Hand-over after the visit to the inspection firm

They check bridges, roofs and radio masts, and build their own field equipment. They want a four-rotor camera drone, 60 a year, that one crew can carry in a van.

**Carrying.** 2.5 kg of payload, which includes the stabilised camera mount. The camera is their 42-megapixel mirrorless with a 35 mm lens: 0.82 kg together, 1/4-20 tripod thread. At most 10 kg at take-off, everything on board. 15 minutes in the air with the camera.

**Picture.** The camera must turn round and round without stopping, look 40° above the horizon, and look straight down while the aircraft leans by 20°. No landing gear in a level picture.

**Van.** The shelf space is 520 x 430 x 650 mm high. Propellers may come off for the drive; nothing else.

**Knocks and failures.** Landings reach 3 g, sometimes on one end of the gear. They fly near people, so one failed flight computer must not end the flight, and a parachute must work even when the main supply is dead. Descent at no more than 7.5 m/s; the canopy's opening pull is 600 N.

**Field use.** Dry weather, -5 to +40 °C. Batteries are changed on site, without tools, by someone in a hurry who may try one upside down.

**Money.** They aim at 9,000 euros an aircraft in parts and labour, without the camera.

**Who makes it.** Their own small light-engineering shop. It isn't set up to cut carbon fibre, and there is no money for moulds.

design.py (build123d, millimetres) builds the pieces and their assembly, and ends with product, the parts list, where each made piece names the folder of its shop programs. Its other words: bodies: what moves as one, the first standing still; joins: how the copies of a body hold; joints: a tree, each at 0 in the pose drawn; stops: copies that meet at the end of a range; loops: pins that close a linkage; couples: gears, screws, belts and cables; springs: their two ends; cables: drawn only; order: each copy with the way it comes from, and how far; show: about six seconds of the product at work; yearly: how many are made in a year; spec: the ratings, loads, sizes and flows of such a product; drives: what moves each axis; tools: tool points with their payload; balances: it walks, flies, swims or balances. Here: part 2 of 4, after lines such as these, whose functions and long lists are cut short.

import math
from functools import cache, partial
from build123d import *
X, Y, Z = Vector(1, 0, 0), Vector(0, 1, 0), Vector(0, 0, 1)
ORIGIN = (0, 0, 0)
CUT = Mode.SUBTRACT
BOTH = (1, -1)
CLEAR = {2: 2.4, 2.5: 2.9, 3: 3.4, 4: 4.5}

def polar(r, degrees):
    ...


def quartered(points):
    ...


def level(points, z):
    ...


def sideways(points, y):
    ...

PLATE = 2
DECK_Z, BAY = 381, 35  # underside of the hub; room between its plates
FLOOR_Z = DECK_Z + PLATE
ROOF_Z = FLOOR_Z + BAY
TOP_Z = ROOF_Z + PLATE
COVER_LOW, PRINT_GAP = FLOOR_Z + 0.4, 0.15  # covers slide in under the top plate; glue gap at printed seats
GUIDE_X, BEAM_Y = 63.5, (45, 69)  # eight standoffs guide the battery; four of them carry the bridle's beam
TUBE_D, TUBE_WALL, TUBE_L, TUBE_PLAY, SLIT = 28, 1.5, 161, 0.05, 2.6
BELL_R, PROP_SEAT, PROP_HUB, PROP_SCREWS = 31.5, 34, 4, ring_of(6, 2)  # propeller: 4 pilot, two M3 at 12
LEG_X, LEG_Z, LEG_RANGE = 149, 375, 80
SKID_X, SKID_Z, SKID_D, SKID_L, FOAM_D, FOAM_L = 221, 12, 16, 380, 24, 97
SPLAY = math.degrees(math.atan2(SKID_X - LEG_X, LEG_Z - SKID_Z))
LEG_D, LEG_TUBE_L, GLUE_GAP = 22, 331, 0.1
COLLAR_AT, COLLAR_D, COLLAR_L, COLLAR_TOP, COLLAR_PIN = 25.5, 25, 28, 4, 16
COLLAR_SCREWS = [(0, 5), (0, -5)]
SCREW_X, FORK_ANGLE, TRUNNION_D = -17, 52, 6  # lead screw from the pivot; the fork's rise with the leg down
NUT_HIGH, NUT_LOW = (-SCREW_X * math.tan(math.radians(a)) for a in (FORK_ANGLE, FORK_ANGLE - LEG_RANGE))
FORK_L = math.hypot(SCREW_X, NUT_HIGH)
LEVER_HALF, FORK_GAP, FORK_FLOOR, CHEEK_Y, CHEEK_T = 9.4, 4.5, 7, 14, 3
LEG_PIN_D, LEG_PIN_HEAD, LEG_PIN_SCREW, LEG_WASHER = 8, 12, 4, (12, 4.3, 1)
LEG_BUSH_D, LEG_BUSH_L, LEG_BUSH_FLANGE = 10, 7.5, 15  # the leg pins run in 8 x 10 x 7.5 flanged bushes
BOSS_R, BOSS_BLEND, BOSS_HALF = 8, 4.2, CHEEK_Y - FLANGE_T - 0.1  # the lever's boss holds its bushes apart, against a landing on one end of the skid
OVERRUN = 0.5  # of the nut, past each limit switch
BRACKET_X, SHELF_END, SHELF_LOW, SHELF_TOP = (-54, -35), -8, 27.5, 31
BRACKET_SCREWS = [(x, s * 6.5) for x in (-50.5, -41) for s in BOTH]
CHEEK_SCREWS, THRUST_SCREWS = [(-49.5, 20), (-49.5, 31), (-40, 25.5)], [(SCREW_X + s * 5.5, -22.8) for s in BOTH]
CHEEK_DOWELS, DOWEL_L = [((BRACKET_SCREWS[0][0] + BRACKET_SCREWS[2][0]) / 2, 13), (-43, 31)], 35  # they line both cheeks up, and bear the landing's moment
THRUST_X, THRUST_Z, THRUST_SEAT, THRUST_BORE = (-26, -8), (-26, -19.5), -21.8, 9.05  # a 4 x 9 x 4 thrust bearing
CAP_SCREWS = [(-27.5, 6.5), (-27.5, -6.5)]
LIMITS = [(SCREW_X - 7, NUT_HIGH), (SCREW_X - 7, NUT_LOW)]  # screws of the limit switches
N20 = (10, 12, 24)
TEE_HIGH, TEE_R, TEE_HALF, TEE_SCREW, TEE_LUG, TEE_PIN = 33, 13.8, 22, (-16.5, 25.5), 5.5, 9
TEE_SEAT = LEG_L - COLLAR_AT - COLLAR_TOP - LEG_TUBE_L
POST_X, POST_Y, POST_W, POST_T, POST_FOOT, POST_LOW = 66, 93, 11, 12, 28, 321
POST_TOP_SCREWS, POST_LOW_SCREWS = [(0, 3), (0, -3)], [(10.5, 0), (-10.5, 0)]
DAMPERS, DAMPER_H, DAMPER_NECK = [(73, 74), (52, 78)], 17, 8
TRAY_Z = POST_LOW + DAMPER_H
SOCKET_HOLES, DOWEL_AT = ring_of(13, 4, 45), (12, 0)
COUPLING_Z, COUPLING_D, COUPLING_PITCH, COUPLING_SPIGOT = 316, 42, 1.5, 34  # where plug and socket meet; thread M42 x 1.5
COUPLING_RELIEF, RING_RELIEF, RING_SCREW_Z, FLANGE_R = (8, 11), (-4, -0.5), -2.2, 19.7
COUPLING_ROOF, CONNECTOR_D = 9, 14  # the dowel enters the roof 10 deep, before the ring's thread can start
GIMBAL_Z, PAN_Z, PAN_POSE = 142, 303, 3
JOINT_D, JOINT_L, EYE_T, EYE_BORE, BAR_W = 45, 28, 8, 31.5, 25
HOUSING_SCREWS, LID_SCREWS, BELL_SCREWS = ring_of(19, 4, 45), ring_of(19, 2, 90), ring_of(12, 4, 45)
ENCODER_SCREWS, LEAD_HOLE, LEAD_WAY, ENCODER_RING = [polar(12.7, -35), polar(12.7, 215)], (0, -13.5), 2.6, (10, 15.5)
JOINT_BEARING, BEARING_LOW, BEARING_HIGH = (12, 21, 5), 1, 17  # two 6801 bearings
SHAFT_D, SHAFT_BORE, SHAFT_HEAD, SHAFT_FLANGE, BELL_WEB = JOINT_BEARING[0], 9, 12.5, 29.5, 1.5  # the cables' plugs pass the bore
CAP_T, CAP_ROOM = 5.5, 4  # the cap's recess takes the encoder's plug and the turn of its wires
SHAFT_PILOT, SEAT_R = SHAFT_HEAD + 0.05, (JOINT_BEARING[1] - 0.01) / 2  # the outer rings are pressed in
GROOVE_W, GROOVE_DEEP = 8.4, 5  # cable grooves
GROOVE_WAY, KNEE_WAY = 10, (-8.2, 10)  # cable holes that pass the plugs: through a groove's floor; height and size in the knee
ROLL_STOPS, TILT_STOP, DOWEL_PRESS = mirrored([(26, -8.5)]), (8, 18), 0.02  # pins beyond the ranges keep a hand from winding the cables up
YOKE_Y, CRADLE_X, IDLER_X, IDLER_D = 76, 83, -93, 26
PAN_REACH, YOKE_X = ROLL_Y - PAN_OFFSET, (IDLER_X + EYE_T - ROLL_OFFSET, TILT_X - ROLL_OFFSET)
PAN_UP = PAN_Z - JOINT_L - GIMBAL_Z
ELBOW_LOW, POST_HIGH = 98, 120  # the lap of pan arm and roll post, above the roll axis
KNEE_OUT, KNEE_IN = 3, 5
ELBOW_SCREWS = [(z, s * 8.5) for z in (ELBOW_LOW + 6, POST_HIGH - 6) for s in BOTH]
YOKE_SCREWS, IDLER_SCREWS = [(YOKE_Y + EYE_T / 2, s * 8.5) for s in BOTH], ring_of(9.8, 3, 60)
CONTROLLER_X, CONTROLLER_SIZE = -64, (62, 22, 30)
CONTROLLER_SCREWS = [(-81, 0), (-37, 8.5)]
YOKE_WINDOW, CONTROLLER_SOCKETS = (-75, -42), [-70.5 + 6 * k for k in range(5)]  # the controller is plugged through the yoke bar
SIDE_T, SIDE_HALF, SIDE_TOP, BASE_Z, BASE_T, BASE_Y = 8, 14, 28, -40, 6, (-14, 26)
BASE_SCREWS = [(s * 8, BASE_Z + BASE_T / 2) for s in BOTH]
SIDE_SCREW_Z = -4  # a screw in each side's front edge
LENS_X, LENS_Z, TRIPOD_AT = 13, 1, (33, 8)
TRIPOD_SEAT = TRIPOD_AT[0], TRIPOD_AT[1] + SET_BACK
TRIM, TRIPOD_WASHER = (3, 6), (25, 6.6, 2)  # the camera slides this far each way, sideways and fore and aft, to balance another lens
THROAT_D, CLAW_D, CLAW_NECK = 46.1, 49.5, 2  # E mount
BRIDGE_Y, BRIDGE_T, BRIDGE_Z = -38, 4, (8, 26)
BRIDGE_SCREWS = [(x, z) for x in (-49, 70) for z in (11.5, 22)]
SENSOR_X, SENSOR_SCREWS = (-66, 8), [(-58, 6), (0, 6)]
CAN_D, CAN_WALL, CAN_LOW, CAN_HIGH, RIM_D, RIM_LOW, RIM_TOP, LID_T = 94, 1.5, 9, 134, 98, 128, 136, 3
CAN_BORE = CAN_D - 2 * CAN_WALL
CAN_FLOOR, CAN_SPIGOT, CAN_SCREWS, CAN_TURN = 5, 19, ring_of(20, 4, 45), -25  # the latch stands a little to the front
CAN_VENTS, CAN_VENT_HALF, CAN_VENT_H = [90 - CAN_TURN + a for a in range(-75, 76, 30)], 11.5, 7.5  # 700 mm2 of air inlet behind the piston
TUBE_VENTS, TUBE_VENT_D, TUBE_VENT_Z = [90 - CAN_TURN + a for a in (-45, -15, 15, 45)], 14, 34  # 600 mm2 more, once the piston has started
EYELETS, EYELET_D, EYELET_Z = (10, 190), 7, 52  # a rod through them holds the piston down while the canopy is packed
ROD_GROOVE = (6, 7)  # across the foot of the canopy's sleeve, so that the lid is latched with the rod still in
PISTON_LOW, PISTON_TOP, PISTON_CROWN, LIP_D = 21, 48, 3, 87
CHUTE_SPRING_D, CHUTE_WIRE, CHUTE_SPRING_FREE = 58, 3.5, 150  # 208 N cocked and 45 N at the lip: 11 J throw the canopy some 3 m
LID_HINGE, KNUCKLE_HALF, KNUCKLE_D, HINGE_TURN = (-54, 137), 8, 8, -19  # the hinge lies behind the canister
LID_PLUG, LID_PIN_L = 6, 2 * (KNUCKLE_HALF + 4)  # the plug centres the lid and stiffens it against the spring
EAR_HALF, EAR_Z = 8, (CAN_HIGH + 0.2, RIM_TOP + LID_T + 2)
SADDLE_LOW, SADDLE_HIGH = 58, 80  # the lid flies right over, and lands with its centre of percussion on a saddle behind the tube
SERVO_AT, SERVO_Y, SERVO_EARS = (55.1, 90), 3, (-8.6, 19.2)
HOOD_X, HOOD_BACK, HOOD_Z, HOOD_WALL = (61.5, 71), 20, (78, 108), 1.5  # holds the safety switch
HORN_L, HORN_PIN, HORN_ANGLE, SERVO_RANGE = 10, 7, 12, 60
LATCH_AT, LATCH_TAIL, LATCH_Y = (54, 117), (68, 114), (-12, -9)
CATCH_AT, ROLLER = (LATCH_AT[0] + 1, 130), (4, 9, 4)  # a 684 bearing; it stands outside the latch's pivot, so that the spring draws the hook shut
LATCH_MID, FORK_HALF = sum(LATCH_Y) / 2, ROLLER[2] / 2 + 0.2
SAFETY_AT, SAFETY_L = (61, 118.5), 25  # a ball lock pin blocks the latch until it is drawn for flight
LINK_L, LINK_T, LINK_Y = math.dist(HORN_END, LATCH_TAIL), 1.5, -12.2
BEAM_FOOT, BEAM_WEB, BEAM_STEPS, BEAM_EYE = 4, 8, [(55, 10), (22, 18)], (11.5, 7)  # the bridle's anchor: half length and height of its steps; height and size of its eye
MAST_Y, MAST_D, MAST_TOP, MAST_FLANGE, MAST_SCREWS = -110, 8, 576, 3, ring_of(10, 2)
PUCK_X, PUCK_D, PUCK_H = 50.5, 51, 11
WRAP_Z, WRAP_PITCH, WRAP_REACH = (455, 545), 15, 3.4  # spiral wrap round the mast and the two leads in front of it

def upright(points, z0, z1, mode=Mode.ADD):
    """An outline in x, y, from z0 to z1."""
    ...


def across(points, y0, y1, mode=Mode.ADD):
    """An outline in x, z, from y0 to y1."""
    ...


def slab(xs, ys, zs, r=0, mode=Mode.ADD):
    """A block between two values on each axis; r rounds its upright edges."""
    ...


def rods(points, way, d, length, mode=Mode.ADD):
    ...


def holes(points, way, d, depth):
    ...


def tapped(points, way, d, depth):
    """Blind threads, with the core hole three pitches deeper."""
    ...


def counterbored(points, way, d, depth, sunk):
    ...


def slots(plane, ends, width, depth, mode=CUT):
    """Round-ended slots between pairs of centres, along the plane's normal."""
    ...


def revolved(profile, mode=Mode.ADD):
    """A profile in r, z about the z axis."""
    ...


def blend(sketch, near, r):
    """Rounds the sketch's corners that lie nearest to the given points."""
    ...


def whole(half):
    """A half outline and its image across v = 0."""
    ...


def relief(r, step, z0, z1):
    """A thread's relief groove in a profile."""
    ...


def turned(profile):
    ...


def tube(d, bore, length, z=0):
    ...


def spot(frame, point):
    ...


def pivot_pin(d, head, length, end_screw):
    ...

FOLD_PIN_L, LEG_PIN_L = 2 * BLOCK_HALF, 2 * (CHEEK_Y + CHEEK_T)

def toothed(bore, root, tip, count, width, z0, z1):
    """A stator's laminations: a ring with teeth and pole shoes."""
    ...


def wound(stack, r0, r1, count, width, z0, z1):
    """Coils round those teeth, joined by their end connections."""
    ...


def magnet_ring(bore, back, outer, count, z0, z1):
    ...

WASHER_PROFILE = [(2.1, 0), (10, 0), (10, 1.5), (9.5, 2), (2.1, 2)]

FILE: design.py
def make_propeller_washer():
    with BuildPart() as washer:
        revolved(WASHER_PROFILE)
        holes(level(PROP_SCREWS, 0), Z, 3.2, 2)
    return washer.part


# ---------------------------------------------------------------- legs
def make_leg_bracket():
    (back, front), low, high = BRACKET_X, FLOOR_Z - LEG_Z, ROOF_Z - LEG_Z
    with BuildPart() as bracket:
        across([(back, low), (front, low), (front, SHELF_LOW, 4.2), (SHELF_END, SHELF_LOW), (SHELF_END, SHELF_TOP), (front, SHELF_TOP, 4.2), (front, high), (back, high)], -CHEEK_Y, CHEEK_Y)
        tapped(level(BRACKET_SCREWS, high), -Z, 3, 7)
        tapped(level(BRACKET_SCREWS, low), Z, 3, 7)
        for s in BOTH:
            tapped(sideways(CHEEK_SCREWS, s * CHEEK_Y), -s * Y, 3, 6)
        holes(sideways(CHEEK_DOWELS, -CHEEK_Y), Y, 4 - DOWEL_PRESS, 2 * CHEEK_Y)
        holes([(SCREW_X, 0, SHELF_LOW)], Z, 4.3, SHELF_TOP - SHELF_LOW)
        holes(level(CAP_SCREWS, SHELF_LOW), Z, 2.5, SHELF_TOP - SHELF_LOW)
        holes([(back, 0, SHELF_TOP + 7)], X, 5, front - back)  # cable way
    return bracket.part


def make_leg_cheek():
    with BuildPart() as cheek:
        upright([(-53.5, 9, 3), (-33, 9, 6), (-27, -27, 4), (-7.5, -27, 4), (-7, -12, 6), (9, -7, 6), (9, 6, 6), (-8, SHELF_TOP, 4), (-33, SHELF_TOP, 5.2), (-39, 42, 3), (-53.5, 42, 3)], 0, CHEEK_T)
        holes([ORIGIN], Z, LEG_PIN_D, CHEEK_T)
        holes(level(CHEEK_DOWELS, 0), Z, 4, CHEEK_T)
        holes(level(CHEEK_SCREWS + THRUST_SCREWS, 0), Z, CLEAR[3], CHEEK_T)
        holes(level(LIMITS, 0), Z, 2, CHEEK_T)
        slots(Plane.XY, [((SCREW_X, NUT_LOW - OVERRUN), (SCREW_X, NUT_HIGH + OVERRUN))], TRUNNION_D + 0.1, CHEEK_T)
    return cheek.part


def make_thrust_block():
    with BuildPart() as block:
        slab(THRUST_X, (-CHEEK_Y, CHEEK_Y), THRUST_Z)
        for s in BOTH:
            tapped(sideways(THRUST_SCREWS, s * CHEEK_Y), -s * Y, 3, 6)
        holes([(SCREW_X, 0, THRUST_Z[0])], Z, THRUST_BORE, THRUST_SEAT - THRUST_Z[0])
        holes([(SCREW_X, 0, THRUST_SEAT)], Z, 4.2, THRUST_Z[1] - THRUST_SEAT)
    return block.part


def make_leg_lever():
    rise = 180 - FORK_ANGLE - SPLAY
    fork = lambda r, off: tuple(a + b for a, b in zip(polar(r, rise), polar(off, rise - 90)))
    with BuildPart() as lever:
        across([(*fork(FORK_L + 2.5, 6.2), 2.5), (*fork(FORK_L + 2.5, -6.2), 2.5), (*fork(16, -8.2), 8), (-7, -2, 6), (-7, -19, 5), (-9, -23), (-9, -COLLAR_AT), (9, -COLLAR_AT), (9, -23), (7, -19, 5), (7, 7, 6)],
               -LEVER_HALF, LEVER_HALF)
        rods([(0, -BOSS_HALF, 0)], Y, 2 * BOSS_R, 2 * BOSS_HALF)
        fillet([e for e in lever.edges().filter_by(Axis.Y) if abs(e.center().length - BOSS_R) < 0.01 and abs(e.length - 2 * LEVER_HALF) < 0.01], BOSS_BLEND)
        slab((-30, 15), (-FORK_GAP, FORK_GAP), (FORK_FLOOR, 40), mode=CUT)
        slots(Plane.XZ.offset(-LEVER_HALF), [(fork(-SCREW_X - 0.3, 0), fork(FORK_L + 5, 0))], TRUNNION_D + 0.1, 2 * LEVER_HALF)
        holes([(0, -BOSS_HALF, 0)], Y, LEG_BUSH_D, 2 * BOSS_HALF)
        tapped(level(COLLAR_SCREWS, -COLLAR_AT), Z, 4, 9)
    return lever.part


def make_leg_pin():
    return pivot_pin(LEG_PIN_D, LEG_PIN_HEAD, LEG_PIN_L, LEG_PIN_SCREW)


NUT_END, NUT_HALF = CHEEK_Y + CHEEK_T - 0.2, FORK_GAP - 0.1
NUT_HALF_PROFILE = [(0, NUT_END), (TRUNNION_D / 2 - 0.3, NUT_END), (TRUNNION_D / 2, NUT_END - 0.3), (TRUNNION_D / 2, NUT_HALF), (4.7, NUT_HALF), (5, NUT_HALF - 0.3)]
NUT_PROFILE = whole(NUT_HALF_PROFILE)


def make_lead_nut():
    with BuildPart() as nut:
        revolved(NUT_PROFILE)
        holes([(0, -5, 0)], Y, 4, 10)
        holes([(0, 0, NUT_END)], -Z, 2.05, 2)  # for the limit switches' magnet
    return nut.part


def make_retract_motor():
    w, l, h = N20
    with BuildPart() as motor:
        slab((-w / 2, w / 2), (-l / 2, l / 2), (0, 9), 0.5)
        with BuildSketch(Plane.XY.offset(9)):
            Circle(l / 2)
            Rectangle(w, l, mode=Mode.INTERSECT)
        extrude(amount=h - 9)
        rods([(0, 0, h)], Z, 5, 1.2)  # rear bearing
        for s in BOTH:
            slab((-0.75, 0.75), (s * 4, s * 4.3), (h, h + 1.5))  # solder tags
        holes([ORIGIN], Z, 3.05, 4)
    return motor.part


LEAD_END = -60


def make_lead_screw():
    return turned([(0, 4), (1.5, 4), (1.5, 0), *shank(4, -LEAD_END)[::-1]])


def make_thrust_race():  # with its cage and balls; z = 0 lies on the seat
    return turned([(2.1, 0), (4.5, 0), (4.5, 1.2), (4.1, 1.2), (4.1, 2.8), (2.1, 2.8)])


def make_motor_cap():
    w, l, h = N20
    half = [(6.8, 0), (6.8, h), (5.8, h + 2), (4, h + 4.3)]
    with BuildPart() as cap:
        across([(SCREW_X + x, SHELF_TOP + z) for x, z in half + [(-x, z) for x, z in half[::-1]]], -l / 2 - 1.8, l / 2 + 1.8)
        slab((CAP_SCREWS[0][0] - 3, SCREW_X), (0.2 - CHEEK_Y, CHEEK_Y - 0.2), (SHELF_TOP, SHELF_TOP + 2.5), 1)
        for x, high in ((w / 2 + PRINT_GAP, h + 0.3), (3, h + 3)):  # the shoulders hold the motor; between them lie its tags and their leads
            slab((SCREW_X - x, SCREW_X + x), (-l / 2 - PRINT_GAP, l / 2 + PRINT_GAP), (SHELF_TOP, SHELF_TOP + high), mode=CUT)
        holes(level(CAP_SCREWS, SHELF_TOP), Z, CLEAR[2.5], 2.5)
        slab((SCREW_X - 8, SCREW_X), (-2.5, 2.5), (SHELF_TOP + h - 0.5, SHELF_TOP + h + 3), mode=CUT)  # the leads' plug passes here
    return cap.part


def make_limit_switch():
    with BuildPart() as switch:
        slab((-3, 11), (-3.5, 3.5), (0, 3.5), 1)
        holes([ORIGIN], Z, 2.2, 3.5)
    return switch.part


COLLAR_BORE = (LEG_D + GLUE_GAP) / 2
COLLAR_PROFILE = [(0, 0), (COLLAR_D / 2 - 0.8, 0), (COLLAR_D / 2, -0.8), (COLLAR_D / 2, 0.3 - COLLAR_L), (COLLAR_D / 2 - 0.3, -COLLAR_L), (COLLAR_BORE + 0.4, -COLLAR_L), (COLLAR_BORE, 0.4 - COLLAR_L),
                  (COLLAR_BORE, -COLLAR_TOP), (0, -COLLAR_TOP)]


def make_leg_collar():
    with BuildPart() as collar:
        revolved(COLLAR_PROFILE)
        holes(level(COLLAR_SCREWS, 0), -Z, 4.3, COLLAR_TOP)
        holes([(-COLLAR_D / 2, 0, -COLLAR_PIN)], X, 3, COLLAR_D)
    return collar.part


def make_leg_tube():
    with BuildPart() as leg:
        add(tube(LEG_D, LEG_D - 3, LEG_TUBE_L, -LEG_TUBE_L))
        holes([(-LEG_D / 2, 0, COLLAR_TOP - COLLAR_PIN)], X, 3.1, LEG_D)
        holes([(0, -LEG_D / 2, TEE_PIN - LEG_TUBE_L)], Y, 3.1, LEG_D)
    return leg.part


def make_skid_tee():
    (sx, sz), r, side = TEE_SCREW, SKID_D / 2 + 2.5, TEE_R + 0.2
    with BuildPart() as tee:
        with BuildSketch(Plane.XY.offset(r)) as socket:
            Circle(TEE_R)
            with Locations(((sx - 4) / 2, 0)):
                Rectangle(4 - sx, 2 * TEE_LUG)
            blend(socket, [(-TEE_R, s * TEE_LUG) for s in BOTH], 3.2)
        extrude(amount=TEE_HIGH - r)
        across([(side, r), (side, TEE_HIGH), (sx - 4, TEE_HIGH, 3), (sx - 4, sz - 4.5, 3), (-side, sz - 4.5, 3.2), (-side, r)], -side, side, Mode.INTERSECT)
        across([(side, r), (-side, r), polar(r, 198), polar(r, -18)], -side, side)  # saddle
        rods([(0, -TEE_HALF, 0)], Y, 2 * r, 2 * TEE_HALF)
        holes([(0, 0, TEE_SEAT)], Z, LEG_D + TUBE_PLAY, TEE_HIGH)
        holes([(0, -TEE_HALF, 0)], Y, SKID_D + GLUE_GAP, 2 * TEE_HALF)
        holes([(0, -side, TEE_SEAT + TEE_PIN)], Y, 3, 2 * side)
        slots(Plane.YZ.offset(sx - 4), [((0, 15), (0, TEE_HIGH + 3))], SLIT, 11)
        holes([(sx, -TEE_LUG, sz)], Y, CLEAR[3], 2 * TEE_LUG)
        for s in BOTH:
            holes([(sx, s * TEE_LUG, sz)], s * Y, 7, 8)
    return tee.part


def make_skid_tube():
    return tube(SKID_D, SKID_D - 3, SKID_L, -SKID_L / 2)


def make_skid_foam():
    return tube(FOAM_D, SKID_D, FOAM_L)


def make_skid_plug():
    ribs = [p for z in (-2, -4.5, -7) for p in ((6.3, z), (6.8, z), (6.3, z - 2))]
    return turned([(0, 1), (5.5, 1), (6, 2), (SKID_D / 2, 2), (SKID_D / 2, 0), (6.5, 0), *ribs, (6, -10), (4.5, -10), (4.5, -1), (0, -1)])


# ---------------------------------------------------------------- gimbal mount
def make_gimbal_post():
    high, w, foot = DECK_Z - POST_LOW, POST_W / 2, POST_FOOT / 2
    with BuildPart() as post:
        across([(-foot, 0), (foot, 0), (foot, 5), (w, 5, 4.2), (w, high), (-w, high), (-w, 5, 4.2), (-foot, 5)], -POST_T / 2, POST_T / 2)
        tapped(level(POST_TOP_SCREWS, high), -Z, 3, 7)
        holes(level(POST_LOW_SCREWS, 0), Z, 3, 6)
    return post.part


def make_damper_shelf():
    (ox, oy), (ix, iy), far = *DAMPERS, POST_Y + POST_T / 2
    with BuildPart() as shelf:
        upright([(POST_X - POST_FOOT / 2 - 1, far, 2), (ix - 8, iy + 3, 5), (ix - 8, iy - 8, 6), (ox + 8.5, oy - 9, 6), (ox + 8.5, far, 2)], 0, PLATE)
        holes(level(DAMPERS, 0), Z, DAMPER_NECK, PLATE)
        holes([(POST_X + x, POST_Y + y, 0) for x, y in POST_LOW_SCREWS], Z, CLEAR[3], PLATE)
    return shelf.part


def make_damper():
    half = [(2, DAMPER_H / 2 + PLATE + 1.5), (5.5, DAMPER_H / 2 + PLATE + 1.5), (5.5, DAMPER_H / 2 + PLATE), (DAMPER_NECK / 2, DAMPER_H / 2 + PLATE), (DAMPER_NECK / 2, DAMPER_H / 2), (6.5, DAMPER_H / 2), (6.5, 7), (5, 6)]
    with BuildPart() as damper:
        revolved([*half, (9.5, 0, 6), *[(r, -z) for r, z in half[::-1]], (2, -5), (6, 0, 3), (2, 5)])
    return damper.part


def make_gimbal_plate():
    (ox, oy), (ix, iy) = DAMPERS
    quarter = [(26, iy - 7, 30), (ix - 5, iy + 8, 8), (ox + 9, oy + 7.5, 7), (ox + 9, oy - 8, 7), (48, 44, 20)]
    half = quarter + [(x, -y, r) for x, y, r in quarter[::-1]]
    with BuildPart() as plate:
        upright(half + [(-x, y, r) for x, y, r in half[::-1]], 0, PLATE)
        holes(level(quartered(DAMPERS), 0), Z, DAMPER_NECK, PLATE)
        holes(level(SOCKET_HOLES, 0), Z, CLEAR[3], PLATE)
        holes([ORIGIN], Z, 16, PLATE)
        slab((-29, 29), (32, 56), (0, PLATE), 6, CUT)
    return plate.part


PLUG_H_Z, SOCKET_H = COUPLING_Z - PAN_Z, TRAY_Z - COUPLING_Z
COUPLING_SOCKET_PROFILE = [(CONNECTOR_D / 2, SOCKET_H), (COUPLING_D / 2 - 0.4, SOCKET_H), (COUPLING_D / 2, SOCKET_H - 0.4), *relief(COUPLING_D / 2, -1.2, *COUPLING_RELIEF[::-1]),
                           (COUPLING_D / 2, 1), (COUPLING_D / 2 - 1, 0), (COUPLING_SPIGOT / 2 + 0.5, 0), (COUPLING_SPIGOT / 2, 0.5), (COUPLING_SPIGOT / 2, COUPLING_ROOF), (CONNECTOR_D / 2, COUPLING_ROOF)]
COUPLING_PLUG_PROFILE = [(SHAFT_HEAD / 2 + 0.4, 0), (17.1, 0), (17.5, 0.4), (17.5, PLUG_H_Z - 4), (FLANGE_R, PLUG_H_Z - 4), (FLANGE_R, PLUG_H_Z), (COUPLING_SPIGOT / 2 - 0.03, PLUG_H_Z), (COUPLING_SPIGOT / 2 - 0.03, PLUG_H_Z + 2.5),
                         (COUPLING_SPIGOT / 2 - 0.53, PLUG_H_Z + 3), (SHAFT_HEAD / 2 + 0.03, PLUG_H_Z + 3), (SHAFT_HEAD / 2 + 0.03, 0.4)]
LOCK_RING_PROFILE = [(17.8, -6.5), (23.9, -6.5), (24.5, -5.9), (24.5, 8.4), (23.9, 9), (COUPLING_D / 2 + 0.3, 9), (COUPLING_D / 2, 8.7), *relief(COUPLING_D / 2, 0.3, *RING_RELIEF[::-1])[:3], (17.8, RING_RELIEF[0])]


def make_coupling_socket():
    with BuildPart() as socket:
        revolved(COUPLING_SOCKET_PROFILE)
        tapped(level(SOCKET_HOLES, SOCKET_H), -Z, 3, 7)
        holes([(*DOWEL_AT, SOCKET_H)], -Z, 3.1, SOCKET_H - COUPLING_ROOF)
    return socket.part


def make_coupling_plug():
    with BuildPart() as plug:
        revolved(COUPLING_PLUG_PROFILE)
        counterbored(level(BELL_SCREWS, PLUG_H_Z + 3), -Z, 3, PLUG_H_Z + 3, PLUG_H_Z - 2)
        for d, depth in ((3 - DOWEL_PRESS, 8), (2.8, 9)):  # reamed, and drilled a little deeper
            holes([(*DOWEL_AT, PLUG_H_Z + 3)], -Z, d, depth)
    return plug.part


def make_lock_ring():
    with BuildPart() as ring:
        revolved(LOCK_RING_PROFILE)
        holes([(-FLANGE_R, 0, RING_SCREW_Z)], -X, 3, 6)  # a set screw locks it
    return ring.part


def make_slip_ring():  # 12.5 capsule
    return turned([(0, -3), (2.55, -3), (2.55, -10), (6.25, -10), (6.25, 0), (8, 0), (8, 1.2), (6.25, 1.2), (6.25, 9), (0, 9)])


def make_slip_rotor():
    with BuildPart() as rotor:
        rods([(0, 0, -14)], Z, 5, 11)
        slab((0, 4), (-1.5, 1.5), (-14, -10.5))  # driving dog
    return rotor.part


def make_slip_driver():  # in the pan joint's frame; it is open along one side, for the rotor's dog and its leads
    floor, top = -EYE_T - CAP_ROOM, COUPLING_Z - PAN_Z + JOINT_L - 8
    with BuildPart() as driver:
        revolved([(2.65, floor), (8, floor), (8, floor + 1.2), (4.1, floor + 1.2), (4.1, top), (3, top), (2.65, top - 0.35)])
        slab((0, 9), (-1.65, 1.65), (floor, top), mode=CUT)
    return driver.part


def make_gimbal_socket():
    return turned([(0, 5), (4.53, 5), (4.53, 0.5), (5, 0), (CONNECTOR_D / 2 - 0.05, 0), (CONNECTOR_D / 2 - 0.05, 14), (0, 14)])


# ---------------------------------------------------------------- gimbal joints: z = 0 is the housing's back, the bell's face lies at JOINT_L
STATOR_R, HOUSING_FLOOR, STATOR_SEAT = 11.5, 4.6, 7.5
JOINT_TEETH, JOINT_POLES = 18, 22
BEARING_TOP, FLANGE_Z = BEARING_HIGH + JOINT_BEARING[2], (JOINT_L - 5, JOINT_L - BELL_WEB)
HOUSING_PROFILE = [(SEAT_R + 0.3, -1), (EYE_BORE / 2 - 0.33, -1), (EYE_BORE / 2 - 0.03, -0.7), (EYE_BORE / 2 - 0.03, 0), (JOINT_D / 2 - 0.3, 0), (JOINT_D / 2, 0.3), (JOINT_D / 2, 16), (STATOR_R - 0.03, 16),
                   (STATOR_R - 0.03, BEARING_TOP - 0.3), (STATOR_R - 0.33, BEARING_TOP), (SEAT_R + 0.3, BEARING_TOP), (SEAT_R, BEARING_TOP - 0.3), (SEAT_R, BEARING_HIGH), (SEAT_R - 1, BEARING_HIGH),
                   (SEAT_R - 1, BEARING_LOW + 5), (SEAT_R, BEARING_LOW + 5), (SEAT_R, -0.7)]
BELL_PROFILE = [(20.3, 6), (21, 6), (21, JOINT_L - 0.6), (20.4, JOINT_L), (SHAFT_HEAD / 2 - 0.01, JOINT_L), (SHAFT_HEAD / 2 - 0.01, FLANGE_Z[1] + 0.3), (SHAFT_HEAD / 2 + 0.29, FLANGE_Z[1]), (19, FLANGE_Z[1]), (19, 20), (20, 20), (20, 6.3)]
SHAFT_END, SHAFT_PITCH, SHAFT_RELIEF, LAND_R = BEARING_LOW - 5, 0.75, (BEARING_LOW - 0.8, BEARING_LOW + 0.7), 7.2
SHAFT_PROFILE = [(SHAFT_BORE / 2, SHAFT_END), (SHAFT_D / 2 - 0.5, SHAFT_END), (SHAFT_D / 2, SHAFT_END + 0.5), *relief(SHAFT_D / 2, -0.5, *SHAFT_RELIEF), (SHAFT_D / 2, BEARING_TOP), (LAND_R, BEARING_TOP), (LAND_R, FLANGE_Z[0]),
                 (SHAFT_FLANGE / 2, FLANGE_Z[0]), (SHAFT_FLANGE / 2, FLANGE_Z[1]), (SHAFT_HEAD / 2, FLANGE_Z[1]), (SHAFT_HEAD / 2, JOINT_L + 1.2), (SHAFT_HEAD / 2 - 0.3, JOINT_L + 1.5),
                 (SHAFT_BORE / 2 + 0.5, JOINT_L + 1.5), (SHAFT_BORE / 2, JOINT_L + 1)]
SPACER_PROFILE = [(SHAFT_D / 2 + 0.05, BEARING_LOW + 5), (LAND_R, BEARING_LOW + 5), (LAND_R, BEARING_HIGH), (SHAFT_D / 2 + 0.05, BEARING_HIGH)]
MAGNET_SEAT = -0.3
MAGNET_NUT_PROFILE = [(SHAFT_D / 2, BEARING_LOW), (LAND_R, BEARING_LOW), (LAND_R, 0.5), (8.4, 0.5), (8.4, MAGNET_SEAT), (6.98, MAGNET_SEAT), (6.98, SHAFT_END - 0.8), (SHAFT_D / 2, SHAFT_END - 0.8)]
JOINT_CAP_PROFILE = [(0, -CAP_T), (JOINT_D / 2 - 1, -CAP_T), (JOINT_D / 2, 1 - CAP_T), (JOINT_D / 2, 0), (EYE_BORE / 2, 0), (EYE_BORE / 2, -CAP_ROOM), (0, -CAP_ROOM)]


def make_joint_housing():
    with BuildPart() as housing:
        revolved(HOUSING_PROFILE)
        revolved([(STATOR_R + 0.6, HOUSING_FLOOR), (21.4, HOUSING_FLOOR), (21.4, 17), (STATOR_R - 0.03, 17), (STATOR_R - 0.03, STATOR_SEAT), (STATOR_R + 0.6, STATOR_SEAT)], CUT)  # room for stator and bell
        holes(level(HOUSING_SCREWS, 0), Z, 2.5, HOUSING_FLOOR)
        tapped(level(ENCODER_SCREWS, -1), Z, 2, 3.7)
        holes([(*LEAD_HOLE, -1)], Z, LEAD_WAY, HOUSING_FLOOR + 1)
    return housing.part


def make_joint_bell():
    with BuildPart() as bell:
        revolved(BELL_PROFILE)
        holes(level(BELL_SCREWS, JOINT_L), -Z, CLEAR[3], BELL_WEB)
    return bell.part


def make_joint_shaft():  # the next link is screwed to its flange, through the bell's web; thread M12 x 0.75
    with BuildPart() as shaft:
        revolved(SHAFT_PROFILE)
        holes(level(BELL_SCREWS, FLANGE_Z[0]), Z, 3, FLANGE_Z[1] - FLANGE_Z[0])
    return shaft.part


def make_bearing_spacer():  # as long as the housing's shoulder, so that the nut clamps the inner rings and not the balls
    return turned(SPACER_PROFILE)


def make_magnet_nut():
    with BuildPart() as nut:
        revolved(MAGNET_NUT_PROFILE)
        slab((-8, 8), (-1.1, 1.1), (SHAFT_END - 0.8, SHAFT_END), mode=CUT)  # for the key
    return nut.part


def make_joint_cap():
    with BuildPart() as cap:
        revolved(JOINT_CAP_PROFILE)
        holes(level(LID_SCREWS, 0), -Z, CLEAR[2.5], CAP_T)
    return cap.part


@cache
def make_joint_stator():
    return toothed(STATOR_R, 12.8, 17.5, JOINT_TEETH, 1.6, STATOR_SEAT, STATOR_SEAT + 12)


def make_joint_windings():
    return wound(make_joint_stator(), 13, 16.1, JOINT_TEETH, 4, 5, 22)


def make_joint_magnets():
    return magnet_ring(17.9, 18.9, 19.97, JOINT_POLES, 7, 20)


ENCODER_SOCKET = polar(12.2, 150)
ENCODER_T, ENCODER_GAP = 1, 60  # the board is a ring, open over this angle for the stator's leads


def make_encoder_board():
    with BuildPart() as board:
        add(tube(2 * ENCODER_RING[1], 2 * ENCODER_RING[0], ENCODER_T))
        upright([(0, 0), polar(30, 270 - ENCODER_GAP / 2), polar(30, 270 + ENCODER_GAP / 2)], 0, ENCODER_T, CUT)
        holes(level(ENCODER_SCREWS, 0), Z, 2.2, ENCODER_T)
    return board.part


def bar_with_eye(eye, length):
    """A gimbal arm's blank, from z = -EYE_T to 0: a round eye and a bar along x."""
    with BuildSketch(Plane.XY.offset(-EYE_T)) as shape:
        Circle(eye / 2)
        with Locations((length / 2, 0)):
            Rectangle(length, BAR_W)
        blend(shape, [(math.sqrt(eye**2 - BAR_W**2) / 2, s * BAR_W / 2) for s in BOTH], 8)
    extrude(shape.sketch, EYE_T)


def joint_arm(length, groove):
    """The eye takes a joint's housing and hides its encoder; the groove leads the cable to it."""
    bar_with_eye(JOINT_D, length)
    holes([ORIGIN], -Z, EYE_BORE, EYE_T)
    slots(Plane.XY.offset(-EYE_T), [((0, 0), (groove, 0))], GROOVE_W, GROOVE_DEEP)
    counterbored(level(HOUSING_SCREWS, -EYE_T), Z, 2.5, EYE_T, 3.5)
    holes(level(LID_SCREWS, -EYE_T), Z, 2.5, EYE_T)

def make_pan_arm():
    knee, low = PAN_REACH - EYE_T, ELBOW_LOW - PAN_UP
    with BuildPart() as arm:
        joint_arm(60, 56)
        across([(55, 0), (PAN_REACH, 0, KNEE_OUT), (PAN_REACH, low), (knee, low), (knee, -EYE_T, KNEE_IN), (55, -EYE_T)], -BAR_W / 2, BAR_W / 2)
        slots(Plane.XY.offset(-EYE_T), [((50, 0), (knee - 10, 0))], GROOVE_W, GROOVE_DEEP)
        with Locations(Plane((PAN_REACH, 0, KNEE_WAY[0]), z_dir=X).location):
            add(turned([(0, 0), (KNEE_WAY[1] / 2, 0), (KNEE_WAY[1] / 2, -18), (0, -21)]), mode=CUT)  # drilled into the groove
        holes([(PAN_REACH, y, z - PAN_UP) for z, y in ELBOW_SCREWS], -X, 3, EYE_T)
    return arm.part


def make_roll_post():
    with BuildPart() as post:
        joint_arm(POST_HIGH, POST_HIGH + 5)
        counterbored(level(ELBOW_SCREWS, -EYE_T), Z, 3, EYE_T, 3)
    return post.part


def make_tilt_arm():
    with BuildPart() as arm:
        joint_arm(YOKE_Y + EYE_T, YOKE_Y - 6)
        counterbored(level(YOKE_SCREWS, -EYE_T), Z, 3, EYE_T, 3)
        holes([(YOKE_Y - 6, 0, 0)], -Z, GROOVE_WAY, EYE_T)
    return arm.part


def make_idler_arm():
    with BuildPart() as arm:
        bar_with_eye(IDLER_D + 2, YOKE_Y + EYE_T)
        counterbored(level(YOKE_SCREWS, 0), -Z, 3, EYE_T, 3)
        counterbored(level(IDLER_SCREWS, -EYE_T), Z, 2.5, EYE_T, 3.5)
        holes([ORIGIN], -Z, 8, EYE_T)
        holes([ORIGIN], -Z, IDLER_SPIGOT, 2)
        slots(Plane.XY.offset(-EYE_T), [((26, 0), (YOKE_Y - 12, 0))], 14, GROOVE_DEEP)
    return arm.part


IDLER_L, IDLER_SPIGOT, IDLER_SEAT, IDLER_SEAT_R = 19, 15.5, 3.5, (13 - 0.01) / 2  # a 686 bearing is pressed in
IDLER_PROFILE = [(0, IDLER_L), (IDLER_D / 2 - 1, IDLER_L), (IDLER_D / 2, IDLER_L - 1), (IDLER_D / 2, IDLER_L - 8), (IDLER_D / 2 - 0.7, IDLER_L - 8), (IDLER_D / 2 - 0.7, 0), (IDLER_SPIGOT / 2 - 0.03, 0), (IDLER_SPIGOT / 2 - 0.03, -1.5),
                 (6.8, -1.5), (IDLER_SEAT_R, -1.2), (IDLER_SEAT_R, IDLER_SEAT), (5.5, IDLER_SEAT), (5.5, 10), (0, 10)]


def make_idler_barrel():
    with BuildPart() as barrel:
        revolved(IDLER_PROFILE)
        tapped(level(IDLER_SCREWS, 0), Z, 2.5, 7)
    return barrel.part


def bell_seat(face, way):
    """The pilot bore and the four screws by which a link sits on a bell; way leads from the heads to the bell."""
    frame = Plane(face, z_dir=way).location
    holes([face], way, SHAFT_PILOT, EYE_T)
    counterbored([spot(frame, p) for p in level(BELL_SCREWS, 0)], way, 3, EYE_T, 3)


def make_yoke_bar():  # z = 0 lies on the roll bell
    left, right = YOKE_X
    with BuildPart() as bar:
        with BuildSketch() as shape:
            Circle(21)
            with Locations(((left + right) / 2, 0)):
                Rectangle(right - left, BAR_W)
            blend(shape, quartered([(17, BAR_W / 2)]), 8)
        extrude(amount=EYE_T)
        slots(Plane.XY.offset(EYE_T - GROOVE_DEEP), [((YOKE_WINDOW[1] - 6, 0), (right - 8, 0))], GROOVE_W, GROOVE_DEEP)
        bell_seat((0, 0, EYE_T), -Z)
        slab(YOKE_WINDOW, (-7, 7), (0, EYE_T), 3.2, CUT)
        holes(level(ROLL_STOPS, 0), Z, 4, EYE_T)
        counterbored(level(CONTROLLER_SCREWS, EYE_T), -Z, 3, EYE_T, 3)
        for x, way in ((left, X), (right, -X)):
            tapped([(x, z, EYE_T / 2) for _, z in YOKE_SCREWS], way, 3, 8)
    return bar.part


def make_gimbal_controller():
    w, t, h = CONTROLLER_SIZE
    with BuildPart() as box:
        slab((-w / 2, w / 2), (-h / 2, h / 2), (-t, 0), 3)
        for y in range(-12, 13, 4):
            slab((3 - w / 2, w / 2 - 3), (y - 1, y + 1), (-t, 2 - t), mode=CUT)
        holes([(x - CONTROLLER_X, y, 0) for x, y in CONTROLLER_SCREWS], -Z, 3, 6)
        for x in CONTROLLER_SOCKETS:  # keyed, one for each cable
            slab((x - CONTROLLER_X - 2, x - CONTROLLER_X + 2), (-6, 6), (-4, 0), mode=CUT)
    return box.part


def cradle_side(front):
    """In y, z of the gimbal, from z = 0 (inside) to SIDE_T."""
    upright([(-SIDE_HALF, BASE_Z, 2), (SIDE_HALF, BASE_Z, 2), (SIDE_HALF, SIDE_TOP), (-SIDE_HALF, SIDE_TOP)], 0, SIDE_T)
    counterbored(level(BASE_SCREWS, SIDE_T), -Z, 2.5, SIDE_T, 3.5)
    slab((-7, 7), (BASE_Z + 11, -16), (0, SIDE_T), 3.2, CUT)
    tapped([(0, SIDE_TOP, SIDE_T / 2)], -Y, 4, 8)
    tapped([(front * SIDE_HALF, SIDE_SCREW_Z, SIDE_T / 2)], -front * X, 2.5, 4.8)


def make_drive_side():
    with BuildPart() as side:
        cradle_side(-1)
        bell_seat(ORIGIN, Z)
    return side.part


def make_idler_side():
    with BuildPart() as side:
        cradle_side(1)
        holes([ORIGIN], Z, 6 - DOWEL_PRESS, SIDE_T)
        holes(level([TILT_STOP], 0), Z, 3, SIDE_T)
    return side.part


def make_cradle_base():
    end, (front, back) = CRADLE_X - SIDE_T, BASE_Y
    with BuildPart() as base:
        upright([(-end, front), (end, front), (end, SIDE_HALF), (end - 14, back, 6), (14 - end, back, 6), (-end, SIDE_HALF)], 0, BASE_T)
        slab(*[(at - trim - 3.3, at + trim + 3.3) for at, trim in zip(TRIPOD_SEAT, TRIM)], (0, BASE_T), 3.3, CUT)  # 1/4-20 tripod screw, with room to balance
        slab((-48, -10), (front + 8, back - 8), (0, BASE_T), 4.2, CUT)
        holes(level(SENSOR_SCREWS, 0), Z, 3, BASE_T)
        for s in BOTH:
            tapped([(s * end, y, BASE_T / 2) for y, _ in BASE_SCREWS], -s * X, 2.5, 7)
    return base.part


def make_camera_unit():
    (x0, x1), h = SENSOR_X, 12
    with BuildPart() as box:
        slab(SENSOR_X, (BASE_Y[0], BASE_Y[1] - 4), (-h, 0), 2)
        counterbored(level(SENSOR_SCREWS, -h), Z, 3, h, h - 5)
        slab((-25, -11), (BASE_Y[0], BASE_Y[0] + 1), (-10, -3), mode=CUT)
        holes([(x, BASE_Y[0], -6.5) for x in (-21.5, -14.5, -48)], Y, 4, 5)  # trigger, video and service sockets
    return box.part


def bridge_bracket(s, points, screws):
    """An ear on a cradle side's top, and a web forward to the bridge."""
    x0, x1 = s * (CRADLE_X - SIDE_T), s * CRADLE_X
    with BuildPart() as bracket:
        upright([(x0, SIDE_HALF, 2), (x1, SIDE_HALF, 2), *points], BRIDGE_Z[0], SIDE_TOP + 4)
        slab((x0 - s * 9, x1 + s), (-SIDE_HALF, SIDE_HALF + 1), (BRIDGE_Z[0], SIDE_TOP), mode=CUT)
        slab((-90, 90), (BRIDGE_Y, -SIDE_HALF - 6), (BRIDGE_Z[1], SIDE_TOP + 4), mode=CUT)
        holes([((x0 + x1) / 2, 0, SIDE_TOP)], Z, 4.3, 4)
        holes(sideways(screws, BRIDGE_Y), Y, 3, 8)
    return bracket.part


def make_left_bracket():
    return bridge_bracket(-1, [(-CRADLE_X, -22, 4), (-70, BRIDGE_Y, 4), (-42, BRIDGE_Y), (-42, BRIDGE_Y + 6), (-67, BRIDGE_Y + 6, 4.2), (SIDE_T - CRADLE_X, -21, 4.2)], BRIDGE_SCREWS[:2])


def make_right_bracket():
    return bridge_bracket(1, [(CRADLE_X, -30, 4), (77, BRIDGE_Y), (64, BRIDGE_Y), (64, BRIDGE_Y + 6), (CRADLE_X - SIDE_T, BRIDGE_Y + 6, 4.2)], BRIDGE_SCREWS[2:])


def make_lens_bridge():  # in x, z of the gimbal
    low, high = BRIDGE_Z
    with BuildPart() as bridge:
        with BuildSketch() as shape:
            with Locations((LENS_X, LENS_Z)):
                Circle(44)
            with Locations((10, (low + high) / 2)):
                Rectangle(134, high - low)
            with Locations((LENS_X, LENS_Z)):
                Circle(37, mode=CUT)
            with Locations((0, low - 40)):
                Rectangle(200, 80, mode=CUT)
            Polygon((40, low), (64, low), (60, high - 6), (40, high - 6), align=None, mode=CUT)
            blend(shape, [(LENS_X + s * 36, high) for s in BOTH] + [(60, high - 6)], 4.2)
        extrude(amount=BRIDGE_T)
        holes(level(BRIDGE_SCREWS, 0), Z, CLEAR[3], BRIDGE_T)
    return bridge.part


CAMERA_LOW, CAMERA_FRONT = BASE_Z + BASE_T, -8


def make_camera():
    with BuildPart() as camera:
        across([(-63, CAMERA_LOW, 3), (56, CAMERA_LOW, 3), (56, 35, 3), (-24, 35, 2), (-28, 29, 2), (-63, 29, 4)], CAMERA_FRONT, 29)
        slab((-63, -28), (-30, 10), (CAMERA_LOW, 25), 11)  # grip
        across([(LENS_X - 22, 34), (LENS_X + 22, 34), (LENS_X + 10, 58, 2), (LENS_X - 10, 58, 2)], CAMERA_FRONT - 5, 29)  # finder
        slab((LENS_X - 9, LENS_X + 9), (4, 24), (58, 60.5), 1)  # shoe
        slab((LENS_X - 15, LENS_X + 15), (29, 35), (34, 53), 2.5)  # eyecup
        slab((-24, 52), (29, 31.5), (-30, 24), 1)  # screen
        rods([(LENS_X, CAMERA_FRONT, LENS_Z)], -Y, 64, 7)
        holes([(LENS_X, CAMERA_FRONT - 7, LENS_Z)], Y, THROAT_D, 18)  # E mount, and the room for the bayonet's claws
        holes([(LENS_X, CAMERA_FRONT - 7 + CLAW_NECK, LENS_Z)], Y, CLAW_D + 0.1, 2)
        rods([(-19, 10, 35)], Z, 17, 8)  # mode dial
        rods([(-54, 19, 29)], Z, 16, 7)  # exposure dial
        rods([(-39, 4, 29)], Z, 11, 5)
        rods([(-47, -19, 25)], Z, 13, 5)  # shutter button
        rods([(-21, CAMERA_FRONT, -16)], -Y, 7, 4)  # lens release
        rods([(-22, CAMERA_FRONT, 27)], -Y, 4, 0.6)  # focusing lamp
        holes([(*TRIPOD_AT, CAMERA_LOW)], Z, 6.35, 6.5)  # 1/4-20 UNC
    return camera.part


def make_lens():
    neck = THROAT_D / 2 - 0.05
    with BuildPart() as lens:
        revolved([(0, -CLAW_NECK - 1.5), (CLAW_D / 2, -CLAW_NECK - 1.5), (CLAW_D / 2, -CLAW_NECK), (neck, -CLAW_NECK), (neck, 0), (30.5, 0), (30.5, 12), (29.5, 13), (29.5, 17), (30, 17), (30, 42), (29.5, 42),
                  (29.5, 51), (27.5, 53), (20, 53), (19, 51.5), (15, 51.5), (12, 47), (13, 47), (13, 45.5), (0, 45.5)])
        for a in (0, 120, 240):
            upright([polar(neck, a), polar(30, a), polar(30, a + 50), polar(neck, a + 50)], -CLAW_NECK - 1.5, -CLAW_NECK, CUT)
    return lens.part


def make_lens_glass():
    return turned([(0, 45.5), (13, 45.5), (13, 47), (11.9, 47), (6, 48.6, 15), (0, 49)])


TRIPOD_L = 12.7


def make_tripod_screw():
    with BuildPart() as screw:
        revolved([(0, -TRIPOD_L), (2.7, -TRIPOD_L), (3.175, 0.5 - TRIPOD_L), (3.175, 0), (7, 0), (7, 2.5), (0, 2.5)])
        across([(-8, 2.5), (8, 2.5), (8, 12, 4), (-8, 12, 4)], -1.5, 1.5)
    return screw.part


# ---------------------------------------------------------------- parachute: z = 0 is the top plate, x points to the latch
def make_canister_base():
    r, spigot = CAN_D / 2, CAN_BORE / 2 - PRINT_GAP
    with BuildPart() as base:
        revolved([(0, 0), (r, 0), (r, CAN_LOW), (spigot, CAN_LOW), (spigot, CAN_SPIGOT - 0.6), (spigot - 0.6, CAN_SPIGOT), (spigot - 2.5, CAN_SPIGOT), (spigot - 2.5, CAN_FLOOR),
                  (CHUTE_SPRING_D / 2 - CHUTE_WIRE - 0.5, CAN_FLOOR), (CHUTE_SPRING_D / 2 - CHUTE_WIRE - 1, 10), (14, 10), (14, 2), (0, 2)])
        holes(level(CAN_SCREWS, 0), Z, 4, 7)
        for a in CAN_VENTS:
            upright([polar(v, a + s * CAN_VENT_HALF) for v, s in ((CHUTE_SPRING_D / 2 + 1, 1), (r + 2, 1), (r + 2, -1), (CHUTE_SPRING_D / 2 + 1, -1))], 0, CAN_VENT_H, CUT)
    return base.part


def radial(angles, r, z):
    return [Plane((*polar(r, a), z), z_dir=(*polar(1, a), 0)).location for a in angles]


def make_canister_tube():
    with BuildPart() as can:
        add(tube(CAN_D, CAN_BORE, CAN_HIGH - CAN_LOW, CAN_LOW))
        for angles, d, z in ((TUBE_VENTS, TUBE_VENT_D, TUBE_VENT_Z), (EYELETS, EYELET_D, EYELET_Z)):
            with Locations(*radial(angles, CAN_D / 2, z)):
                Cylinder(d / 2, 8, mode=CUT)
    return can.part


def make_eyelet():
    return turned([(2.6, -1.4), (EYELET_D / 2 - 0.05, -1.4), (EYELET_D / 2 - 0.05, 0), (6.5, 0), (6.5, 1.3, 0.8), (2.6, 1.3, 0.5)])


def make_canister_rim():
    (hx, hz), r, gap = LID_HINGE, KNUCKLE_D / 2, (-KNUCKLE_HALF - 0.3, KNUCKLE_HALF + 0.3)
    seat = hx + RIM_TOP + LID_T - hz
    with BuildPart() as notch:
        slab((36, 50), (LATCH_MID - EAR_HALF - 0.5, LATCH_MID + EAR_HALF + 0.5), (CAN_HIGH, RIM_TOP))
    with BuildPart() as rim:
        rods([(0, 0, RIM_LOW)], Z, RIM_D, RIM_TOP - RIM_LOW)
        across([(-44, SADDLE_LOW), (-44, RIM_TOP), (-46, RIM_TOP), (hx + r - 1, hz + r, 3), (hx - r, hz + r, 3), (hx - r, hz - r, 3), (seat + 0.5, RIM_LOW), (seat, SADDLE_HIGH), (seat, SADDLE_LOW, 2)],
               -LID_PIN_L / 2, LID_PIN_L / 2)  # hinge lugs and saddle
        revolved([(0, SADDLE_LOW), (CAN_D / 2 + PRINT_GAP, SADDLE_LOW), (CAN_D / 2 + PRINT_GAP, CAN_HIGH), (LIP_D / 2 + 0.6, CAN_HIGH), (LIP_D / 2, CAN_HIGH + 0.6), (LIP_D / 2, RIM_TOP), (0, RIM_TOP)], CUT)  # the lip stops the piston
        across([(hx - r, SADDLE_HIGH), (hx + r + 0.5, SADDLE_HIGH), (hx + r + 0.5, CAN_HIGH), (-40, CAN_HIGH), (-40, hz + r), (hx - r, hz + r)], *gap, CUT)  # for the lid's neck, shut and open
        add(notch.part, rotation=(0, 0, -HINGE_TURN), mode=CUT)  # for the lid's ear
        holes([(hx, -LID_PIN_L / 2, hz)], Y, 3, LID_PIN_L)
        slab((-2.5, 2.5), (40, 50), (RIM_TOP - 1, RIM_TOP), mode=CUT)  # for the bridle
    return rim.part


def make_canister_lid():
    (hx, hz), (cx, cz), (low, high), top = LID_HINGE, CATCH_AT, EAR_Z, RIM_TOP + LID_T
    with BuildPart() as ear:
        across([(28, low), (cx - 4.5, low), (cx - 4.5, cz - 4.5, 3), (cx + 4.5, cz - 4.5, 3), (cx + 4.5, high, 4), (40, high), (28, top - 1)], LATCH_MID - EAR_HALF, LATCH_MID + EAR_HALF)
        upright([(cx - 5, LATCH_MID - FORK_HALF), *[(x, LATCH_MID + y) for x, y in ((cx + 3.5, -FORK_HALF), (cx + 5, -FORK_HALF - 1.5), (cx + 5, FORK_HALF + 1.5), (cx + 3.5, FORK_HALF))], (cx - 5, LATCH_MID + FORK_HALF)],
                cz - 5, high, CUT)  # the fork for roller and hook
        holes([(cx, LATCH_MID - EAR_HALF, cz)], Y, ROLLER[0] + 0.1, 2 * EAR_HALF)
    with BuildPart() as lid:
        revolved([(0, RIM_TOP - LID_PLUG), (LIP_D / 2 - 2.5, RIM_TOP - LID_PLUG), (LIP_D / 2 - 0.3, RIM_TOP - 1), (LIP_D / 2 - 0.3, RIM_TOP), (RIM_D / 2 - 0.5, RIM_TOP), (RIM_D / 2 - 0.5, top, 1), (0, top)])
        slab((hx, -45), (-LID_PIN_L / 2 - 0.5, LID_PIN_L / 2 + 0.5), (RIM_TOP, top), mode=CUT)  # passes the rim's lugs
        across([(hx, low), (-44.5, low, 2), (-40, RIM_TOP - LID_PLUG), (-36, RIM_TOP - LID_PLUG), (-36, top - 1), (-43, high), (hx, high)], -KNUCKLE_HALF, KNUCKLE_HALF)  # neck
        rods([(hx, -KNUCKLE_HALF, hz)], Y, KNUCKLE_D, 2 * KNUCKLE_HALF)
        holes([(hx, -KNUCKLE_HALF, hz)], Y, 3.3, 2 * KNUCKLE_HALF)
        add(ear.part, rotation=(0, 0, -HINGE_TURN))
        slab((-2.5, 2.5), (37, 50), (RIM_TOP - LID_PLUG, RIM_TOP + 1.5), mode=CUT)  # for the bridle
    return lid.part


def make_piston():
    r, under, boss = CAN_BORE / 2 - 0.3, PISTON_TOP - PISTON_CROWN, CHUTE_SPRING_D / 2 - CHUTE_WIRE - 0.5
    return turned([(0, PISTON_TOP), (r - 0.5, PISTON_TOP), (r, PISTON_TOP - 0.5), (r, PISTON_LOW), (r - 2, PISTON_LOW), (r - 2, under), (boss, under), (boss - 0.5, under - 5), (boss - 2.5, under - 5), (boss - 2.5, under), (0, under)])


CHUTE_SPRING_L = PISTON_TOP - PISTON_CROWN - CAN_FLOOR


def make_ejector_spring():
    return tube(CHUTE_SPRING_D, CHUTE_SPRING_D - 2 * CHUTE_WIRE, CHUTE_SPRING_L)


def make_canopy():  # its sleeve passes the lip
    with BuildPart() as canopy:
        revolved([(0, PISTON_TOP), (42.5, PISTON_TOP, 5), (42.5, RIM_TOP - LID_PLUG, 5), (0, RIM_TOP - LID_PLUG)])
        with Locations((0, 0, PISTON_TOP)):
            Box(CAN_D, *ROD_GROOVE, rotation=(0, 0, EYELETS[0]), align=(Align.CENTER, Align.CENTER, Align.MIN), mode=CUT)
    return canopy.part


def make_servo_bracket():
    (sx, sz), (lx, lz), low, front = SERVO_AT, LATCH_AT, SERVO_AT[1] + SERVO_EARS[0] - 5, LATCH_Y[0] - 3.3
    with BuildPart() as bracket:
        slab((40, sx - 6.4), (front, 20), (low, lz + 5))  # saddle
        slab(HOOD_X, (SERVO_Y, HOOD_BACK), HOOD_Z, 1.5)
        slab((HOOD_X[0] + HOOD_WALL, HOOD_X[1] - HOOD_WALL), (SERVO_Y + HOOD_WALL, HOOD_BACK - HOOD_WALL), (HOOD_Z[0], HOOD_Z[1] - HOOD_WALL), mode=CUT)
        slab((HOOD_X[1] - 6.5, HOOD_X[1] - 3), (HOOD_BACK - HOOD_WALL, HOOD_BACK), (HOOD_Z[0], HOOD_Z[1] - 6), mode=CUT)  # for the switch's lever
        slab((44, HOOD_X[0] + HOOD_WALL), (SERVO_Y, SERVO_Y + 8), (low, sz - 6.4))
        slab((44, SAFETY_AT[0] + 3.5), (SERVO_Y, SERVO_Y + 8), (sz + 17, lz + 5))
        across([(44, lz - 4), (SAFETY_AT[0] + 3.5, lz - 4, 2), (SAFETY_AT[0] + 3.5, lz + 5), (44, lz + 5)], LATCH_Y[1] + 0.3, SERVO_Y)
        across([(44, lz - 4), (lx + 4, lz - 4, 3), (lx + 4, lz + 5, 3), (44, lz + 5)], front, LATCH_Y[0] - 0.3)  # the latch's pin is borne at both ends
        holes([ORIGIN], Z, CAN_D + GLUE_GAP, CAN_HIGH)  # the lid is latched before this glue cures, which sets the hook's height
        holes([(sx, SERVO_Y, sz + z) for z in SERVO_EARS], Y, 1.7, 8)
        holes([(lx, front, lz)], Y, 3, 17)
        holes(sideways([SAFETY_AT], LATCH_Y[1]), Y, 3.2, SERVO_Y + 8 - LATCH_Y[1])
    return bracket.part


def make_latch():  # in x, z of the canister, from its pivot
    tail, catch, safety = [(x - LATCH_AT[0], z - LATCH_AT[1]) for x, z in (LATCH_TAIL, CATCH_AT, SAFETY_AT)]
    throat, hook = [v + ROLLER[1] / 2 + 0.1 for v in catch]
    nose = catch[0] - 2
    with BuildPart() as latch:
        upright([(-3.8, -3.8, 3), (tail[0] + 3, tail[1] - 3, 2.5), (tail[0] + 3, tail[1] + 3, 2.5), (throat + 5, 4, 4), (throat + 4, hook + 4.5, 4), (nose - 1, hook + 4.5, 2), (nose - 1, hook + 1), (nose, hook),
                 (throat, hook, 3), (throat, 6, 3), (-3.8, 3.5, 3)], 0, LATCH_Y[1] - LATCH_Y[0])
        holes([ORIGIN, (*safety, 0)], Z, 3.1, 3)
        holes([(*tail, 0)], Z, 2, 3)
    return latch.part


def make_safety_pin():
    with BuildPart() as pin:
        revolved([*shank(3, SAFETY_L), (3.5, 0), (3.5, 6, 1), (0, 6)])
        with Locations(Pos(0, 0, 10) * Rot(90, 0, 0)):
            Torus(5, 0.7)
    return pin.part


def make_servo_plug():  # in-line plug and socket on the servo's lead
    with BuildPart() as body:
        slab((-4.5, 4.5), (-2.8, 2.8), (-9.5, 9.5), 0.6)
        holes([(0, 0, -9.5)], Z, 3.5, 19)
    return body.part


def make_latch_link():
    with BuildPart() as link:
        slots(Plane.XY, [((0, 0), (LINK_L, 0))], 4.4, LINK_T, Mode.ADD)
        holes([ORIGIN, (LINK_L, 0, 0)], Z, 2.1, LINK_T)
    return link.part


def make_servo_case():  # micro size: z = 0 under the ears
    with BuildPart() as case:
        slab((-16.7, 6.1), (-6.1, 6.1), (-15.9, 6.8), 0.6)
        slab((-21.45, 10.85), (-6.1, 6.1), (0, 2.5), 1)
        rods([(0, 0, 6.8)], Z, 11.6, 4)
        rods([(-6.6, 0, 6.8)], Z, 5.6, 4)
        holes([(-x, 0, 0) for x in SERVO_EARS], Z, 2.3, 2.5)
        holes([(0, 0, 10.8)], -Z, 4.9, 2)
    return case.part


def make_servo_horn():  # on its output spline
    with BuildPart() as horn:
        rods([(0, 0, 8.8)], Z, 4.8, 3)
        rods([(0, 0, 11.3)], Z, 7.2, 3.7)
        slots(Plane.XY.offset(12.5), [((0, 0), (HORN_L, 0))], 5, 2.5, Mode.ADD)
        holes([(HORN_PIN, 0, 12.5)], Z, 2, 2.5)
        holes([(0, 0, 15)], -Z, 3.6, 1.2)
    return horn.part


def make_safety_switch():  # case and lever in one piece
    x, y, z = HOOD_X[1] - HOOD_WALL, HOOD_BACK - HOOD_WALL, HOOD_Z[1] - HOOD_WALL
    with BuildPart() as switch:
        slab((x - 6.5, x), (y - 6.9, y), (z - 14, z - 1.3))
        slab((x - 4.7, x - 1.8), (y, y + 4), (z - 7.5, z - 4.7), 0.5)
    return switch.part


def make_bridle_beam():  # spans the hub, and hands the canopy's pull to four standoffs
    half, reach = BEAM_WEB / 2, (BEAM_Y[1] - BEAM_Y[0]) / 2
    end = [(GUIDE_X - half, -half, 4.2), (GUIDE_X - half, -reach - half, 3), (GUIDE_X + half, -reach - half, 3)]
    with BuildPart() as beam:
        upright(whole(end) + [(-p[0], *p[1:]) for p in whole(end)[::-1]], 0, BEAM_FOOT)
        for x, high in BEAM_STEPS:
            slab((-x, x), (-half, half), (0, high))
        holes(level(quartered([(GUIDE_X, reach)]), 0), Z, CLEAR[3], BEAM_FOOT)
        holes([(0, -half, BEAM_EYE[0])], Y, BEAM_EYE[1], BEAM_WEB)
        chamfer(beam.edges(Select.LAST).filter_by(GeomType.CIRCLE), 1)  # spares the bridle
    return beam.part


# ---------------------------------------------------------------- mast
MAST_BORE = (MAST_D + GLUE_GAP) / 2
MAST_SOCKET_PROFILE = [(MAST_BORE, 0), (14, 0), (14, MAST_FLANGE - 0.5), (13.5, MAST_FLANGE), (6.5, MAST_FLANGE), (5.2, 14), (MAST_BORE + 0.3, 14), (MAST_BORE, 13.7)]


def make_mast_socket():
    with BuildPart() as socket:
        revolved(MAST_SOCKET_PROFILE)
        holes(level(MAST_SCREWS, 0), Z, CLEAR[3], MAST_FLANGE)
    return socket.part


def make_mast_tube():
    return tube(MAST_D, MAST_D - 2, MAST_TOP - TOP_Z)


def make_spiral_wrap():
    (low, high), mid = WRAP_Z, -WRAP_REACH / 2
    with BuildPart() as wrap:
        for width, mode in ((MAST_D + 1.6, Mode.ADD), (MAST_D, CUT)):
            slots(Plane.XY.offset(low), [((0, 0), (0, -WRAP_REACH))], width, high - low, mode)
        for k in range(1, round(2 * (high - low) / WRAP_PITCH) - 1):  # half turns of the gap, in front and behind
            s, z = (-1) ** k, low + k * WRAP_PITCH / 2
            across([(s * x, z + rise + gap) for x, rise, gap in ((-4.4, 0, -0.4), (-6, 0, -0.4), (-6, 0, 0.4), (-4.4, 0, 0.4), (4.4, WRAP_PITCH / 2, 0.4), (6, WRAP_PITCH / 2, 0.4), (6, WRAP_PITCH / 2, -0.4), (4.4, WRAP_PITCH / 2, -0.4))],
                   *sorted((mid, mid + s * 8)), CUT)
    return wrap.part


def make_antenna_plate():
    quarter = [(14, 14, 10), (26, 8, 10), (PUCK_X - 12, 15, 10), (PUCK_X + 15, 15, 12)]
    half = quarter + [(x, -y, r) for x, y, r in quarter[::-1]]
    with BuildPart() as plate:
        upright(half + [(-x, y, r) for x, y, r in half[::-1]], 0, PLATE)
        holes(level(MAST_SCREWS, 0), Z, CLEAR[3], PLATE)
    return plate.part


def make_satellite_antenna():
    r = PUCK_D / 2
    with BuildPart() as puck:
        revolved([(0, 0), (r - 9, 0), (r - 8, 1.5), (r, 1.5, 3), (r, PUCK_H - 1.5, 4), (r - 14, PUCK_H), (0, PUCK_H)])
        rods([(0, 3 - r, PUCK_H / 2)], -Y, 6, 6)  # cable gland
    return puck.part
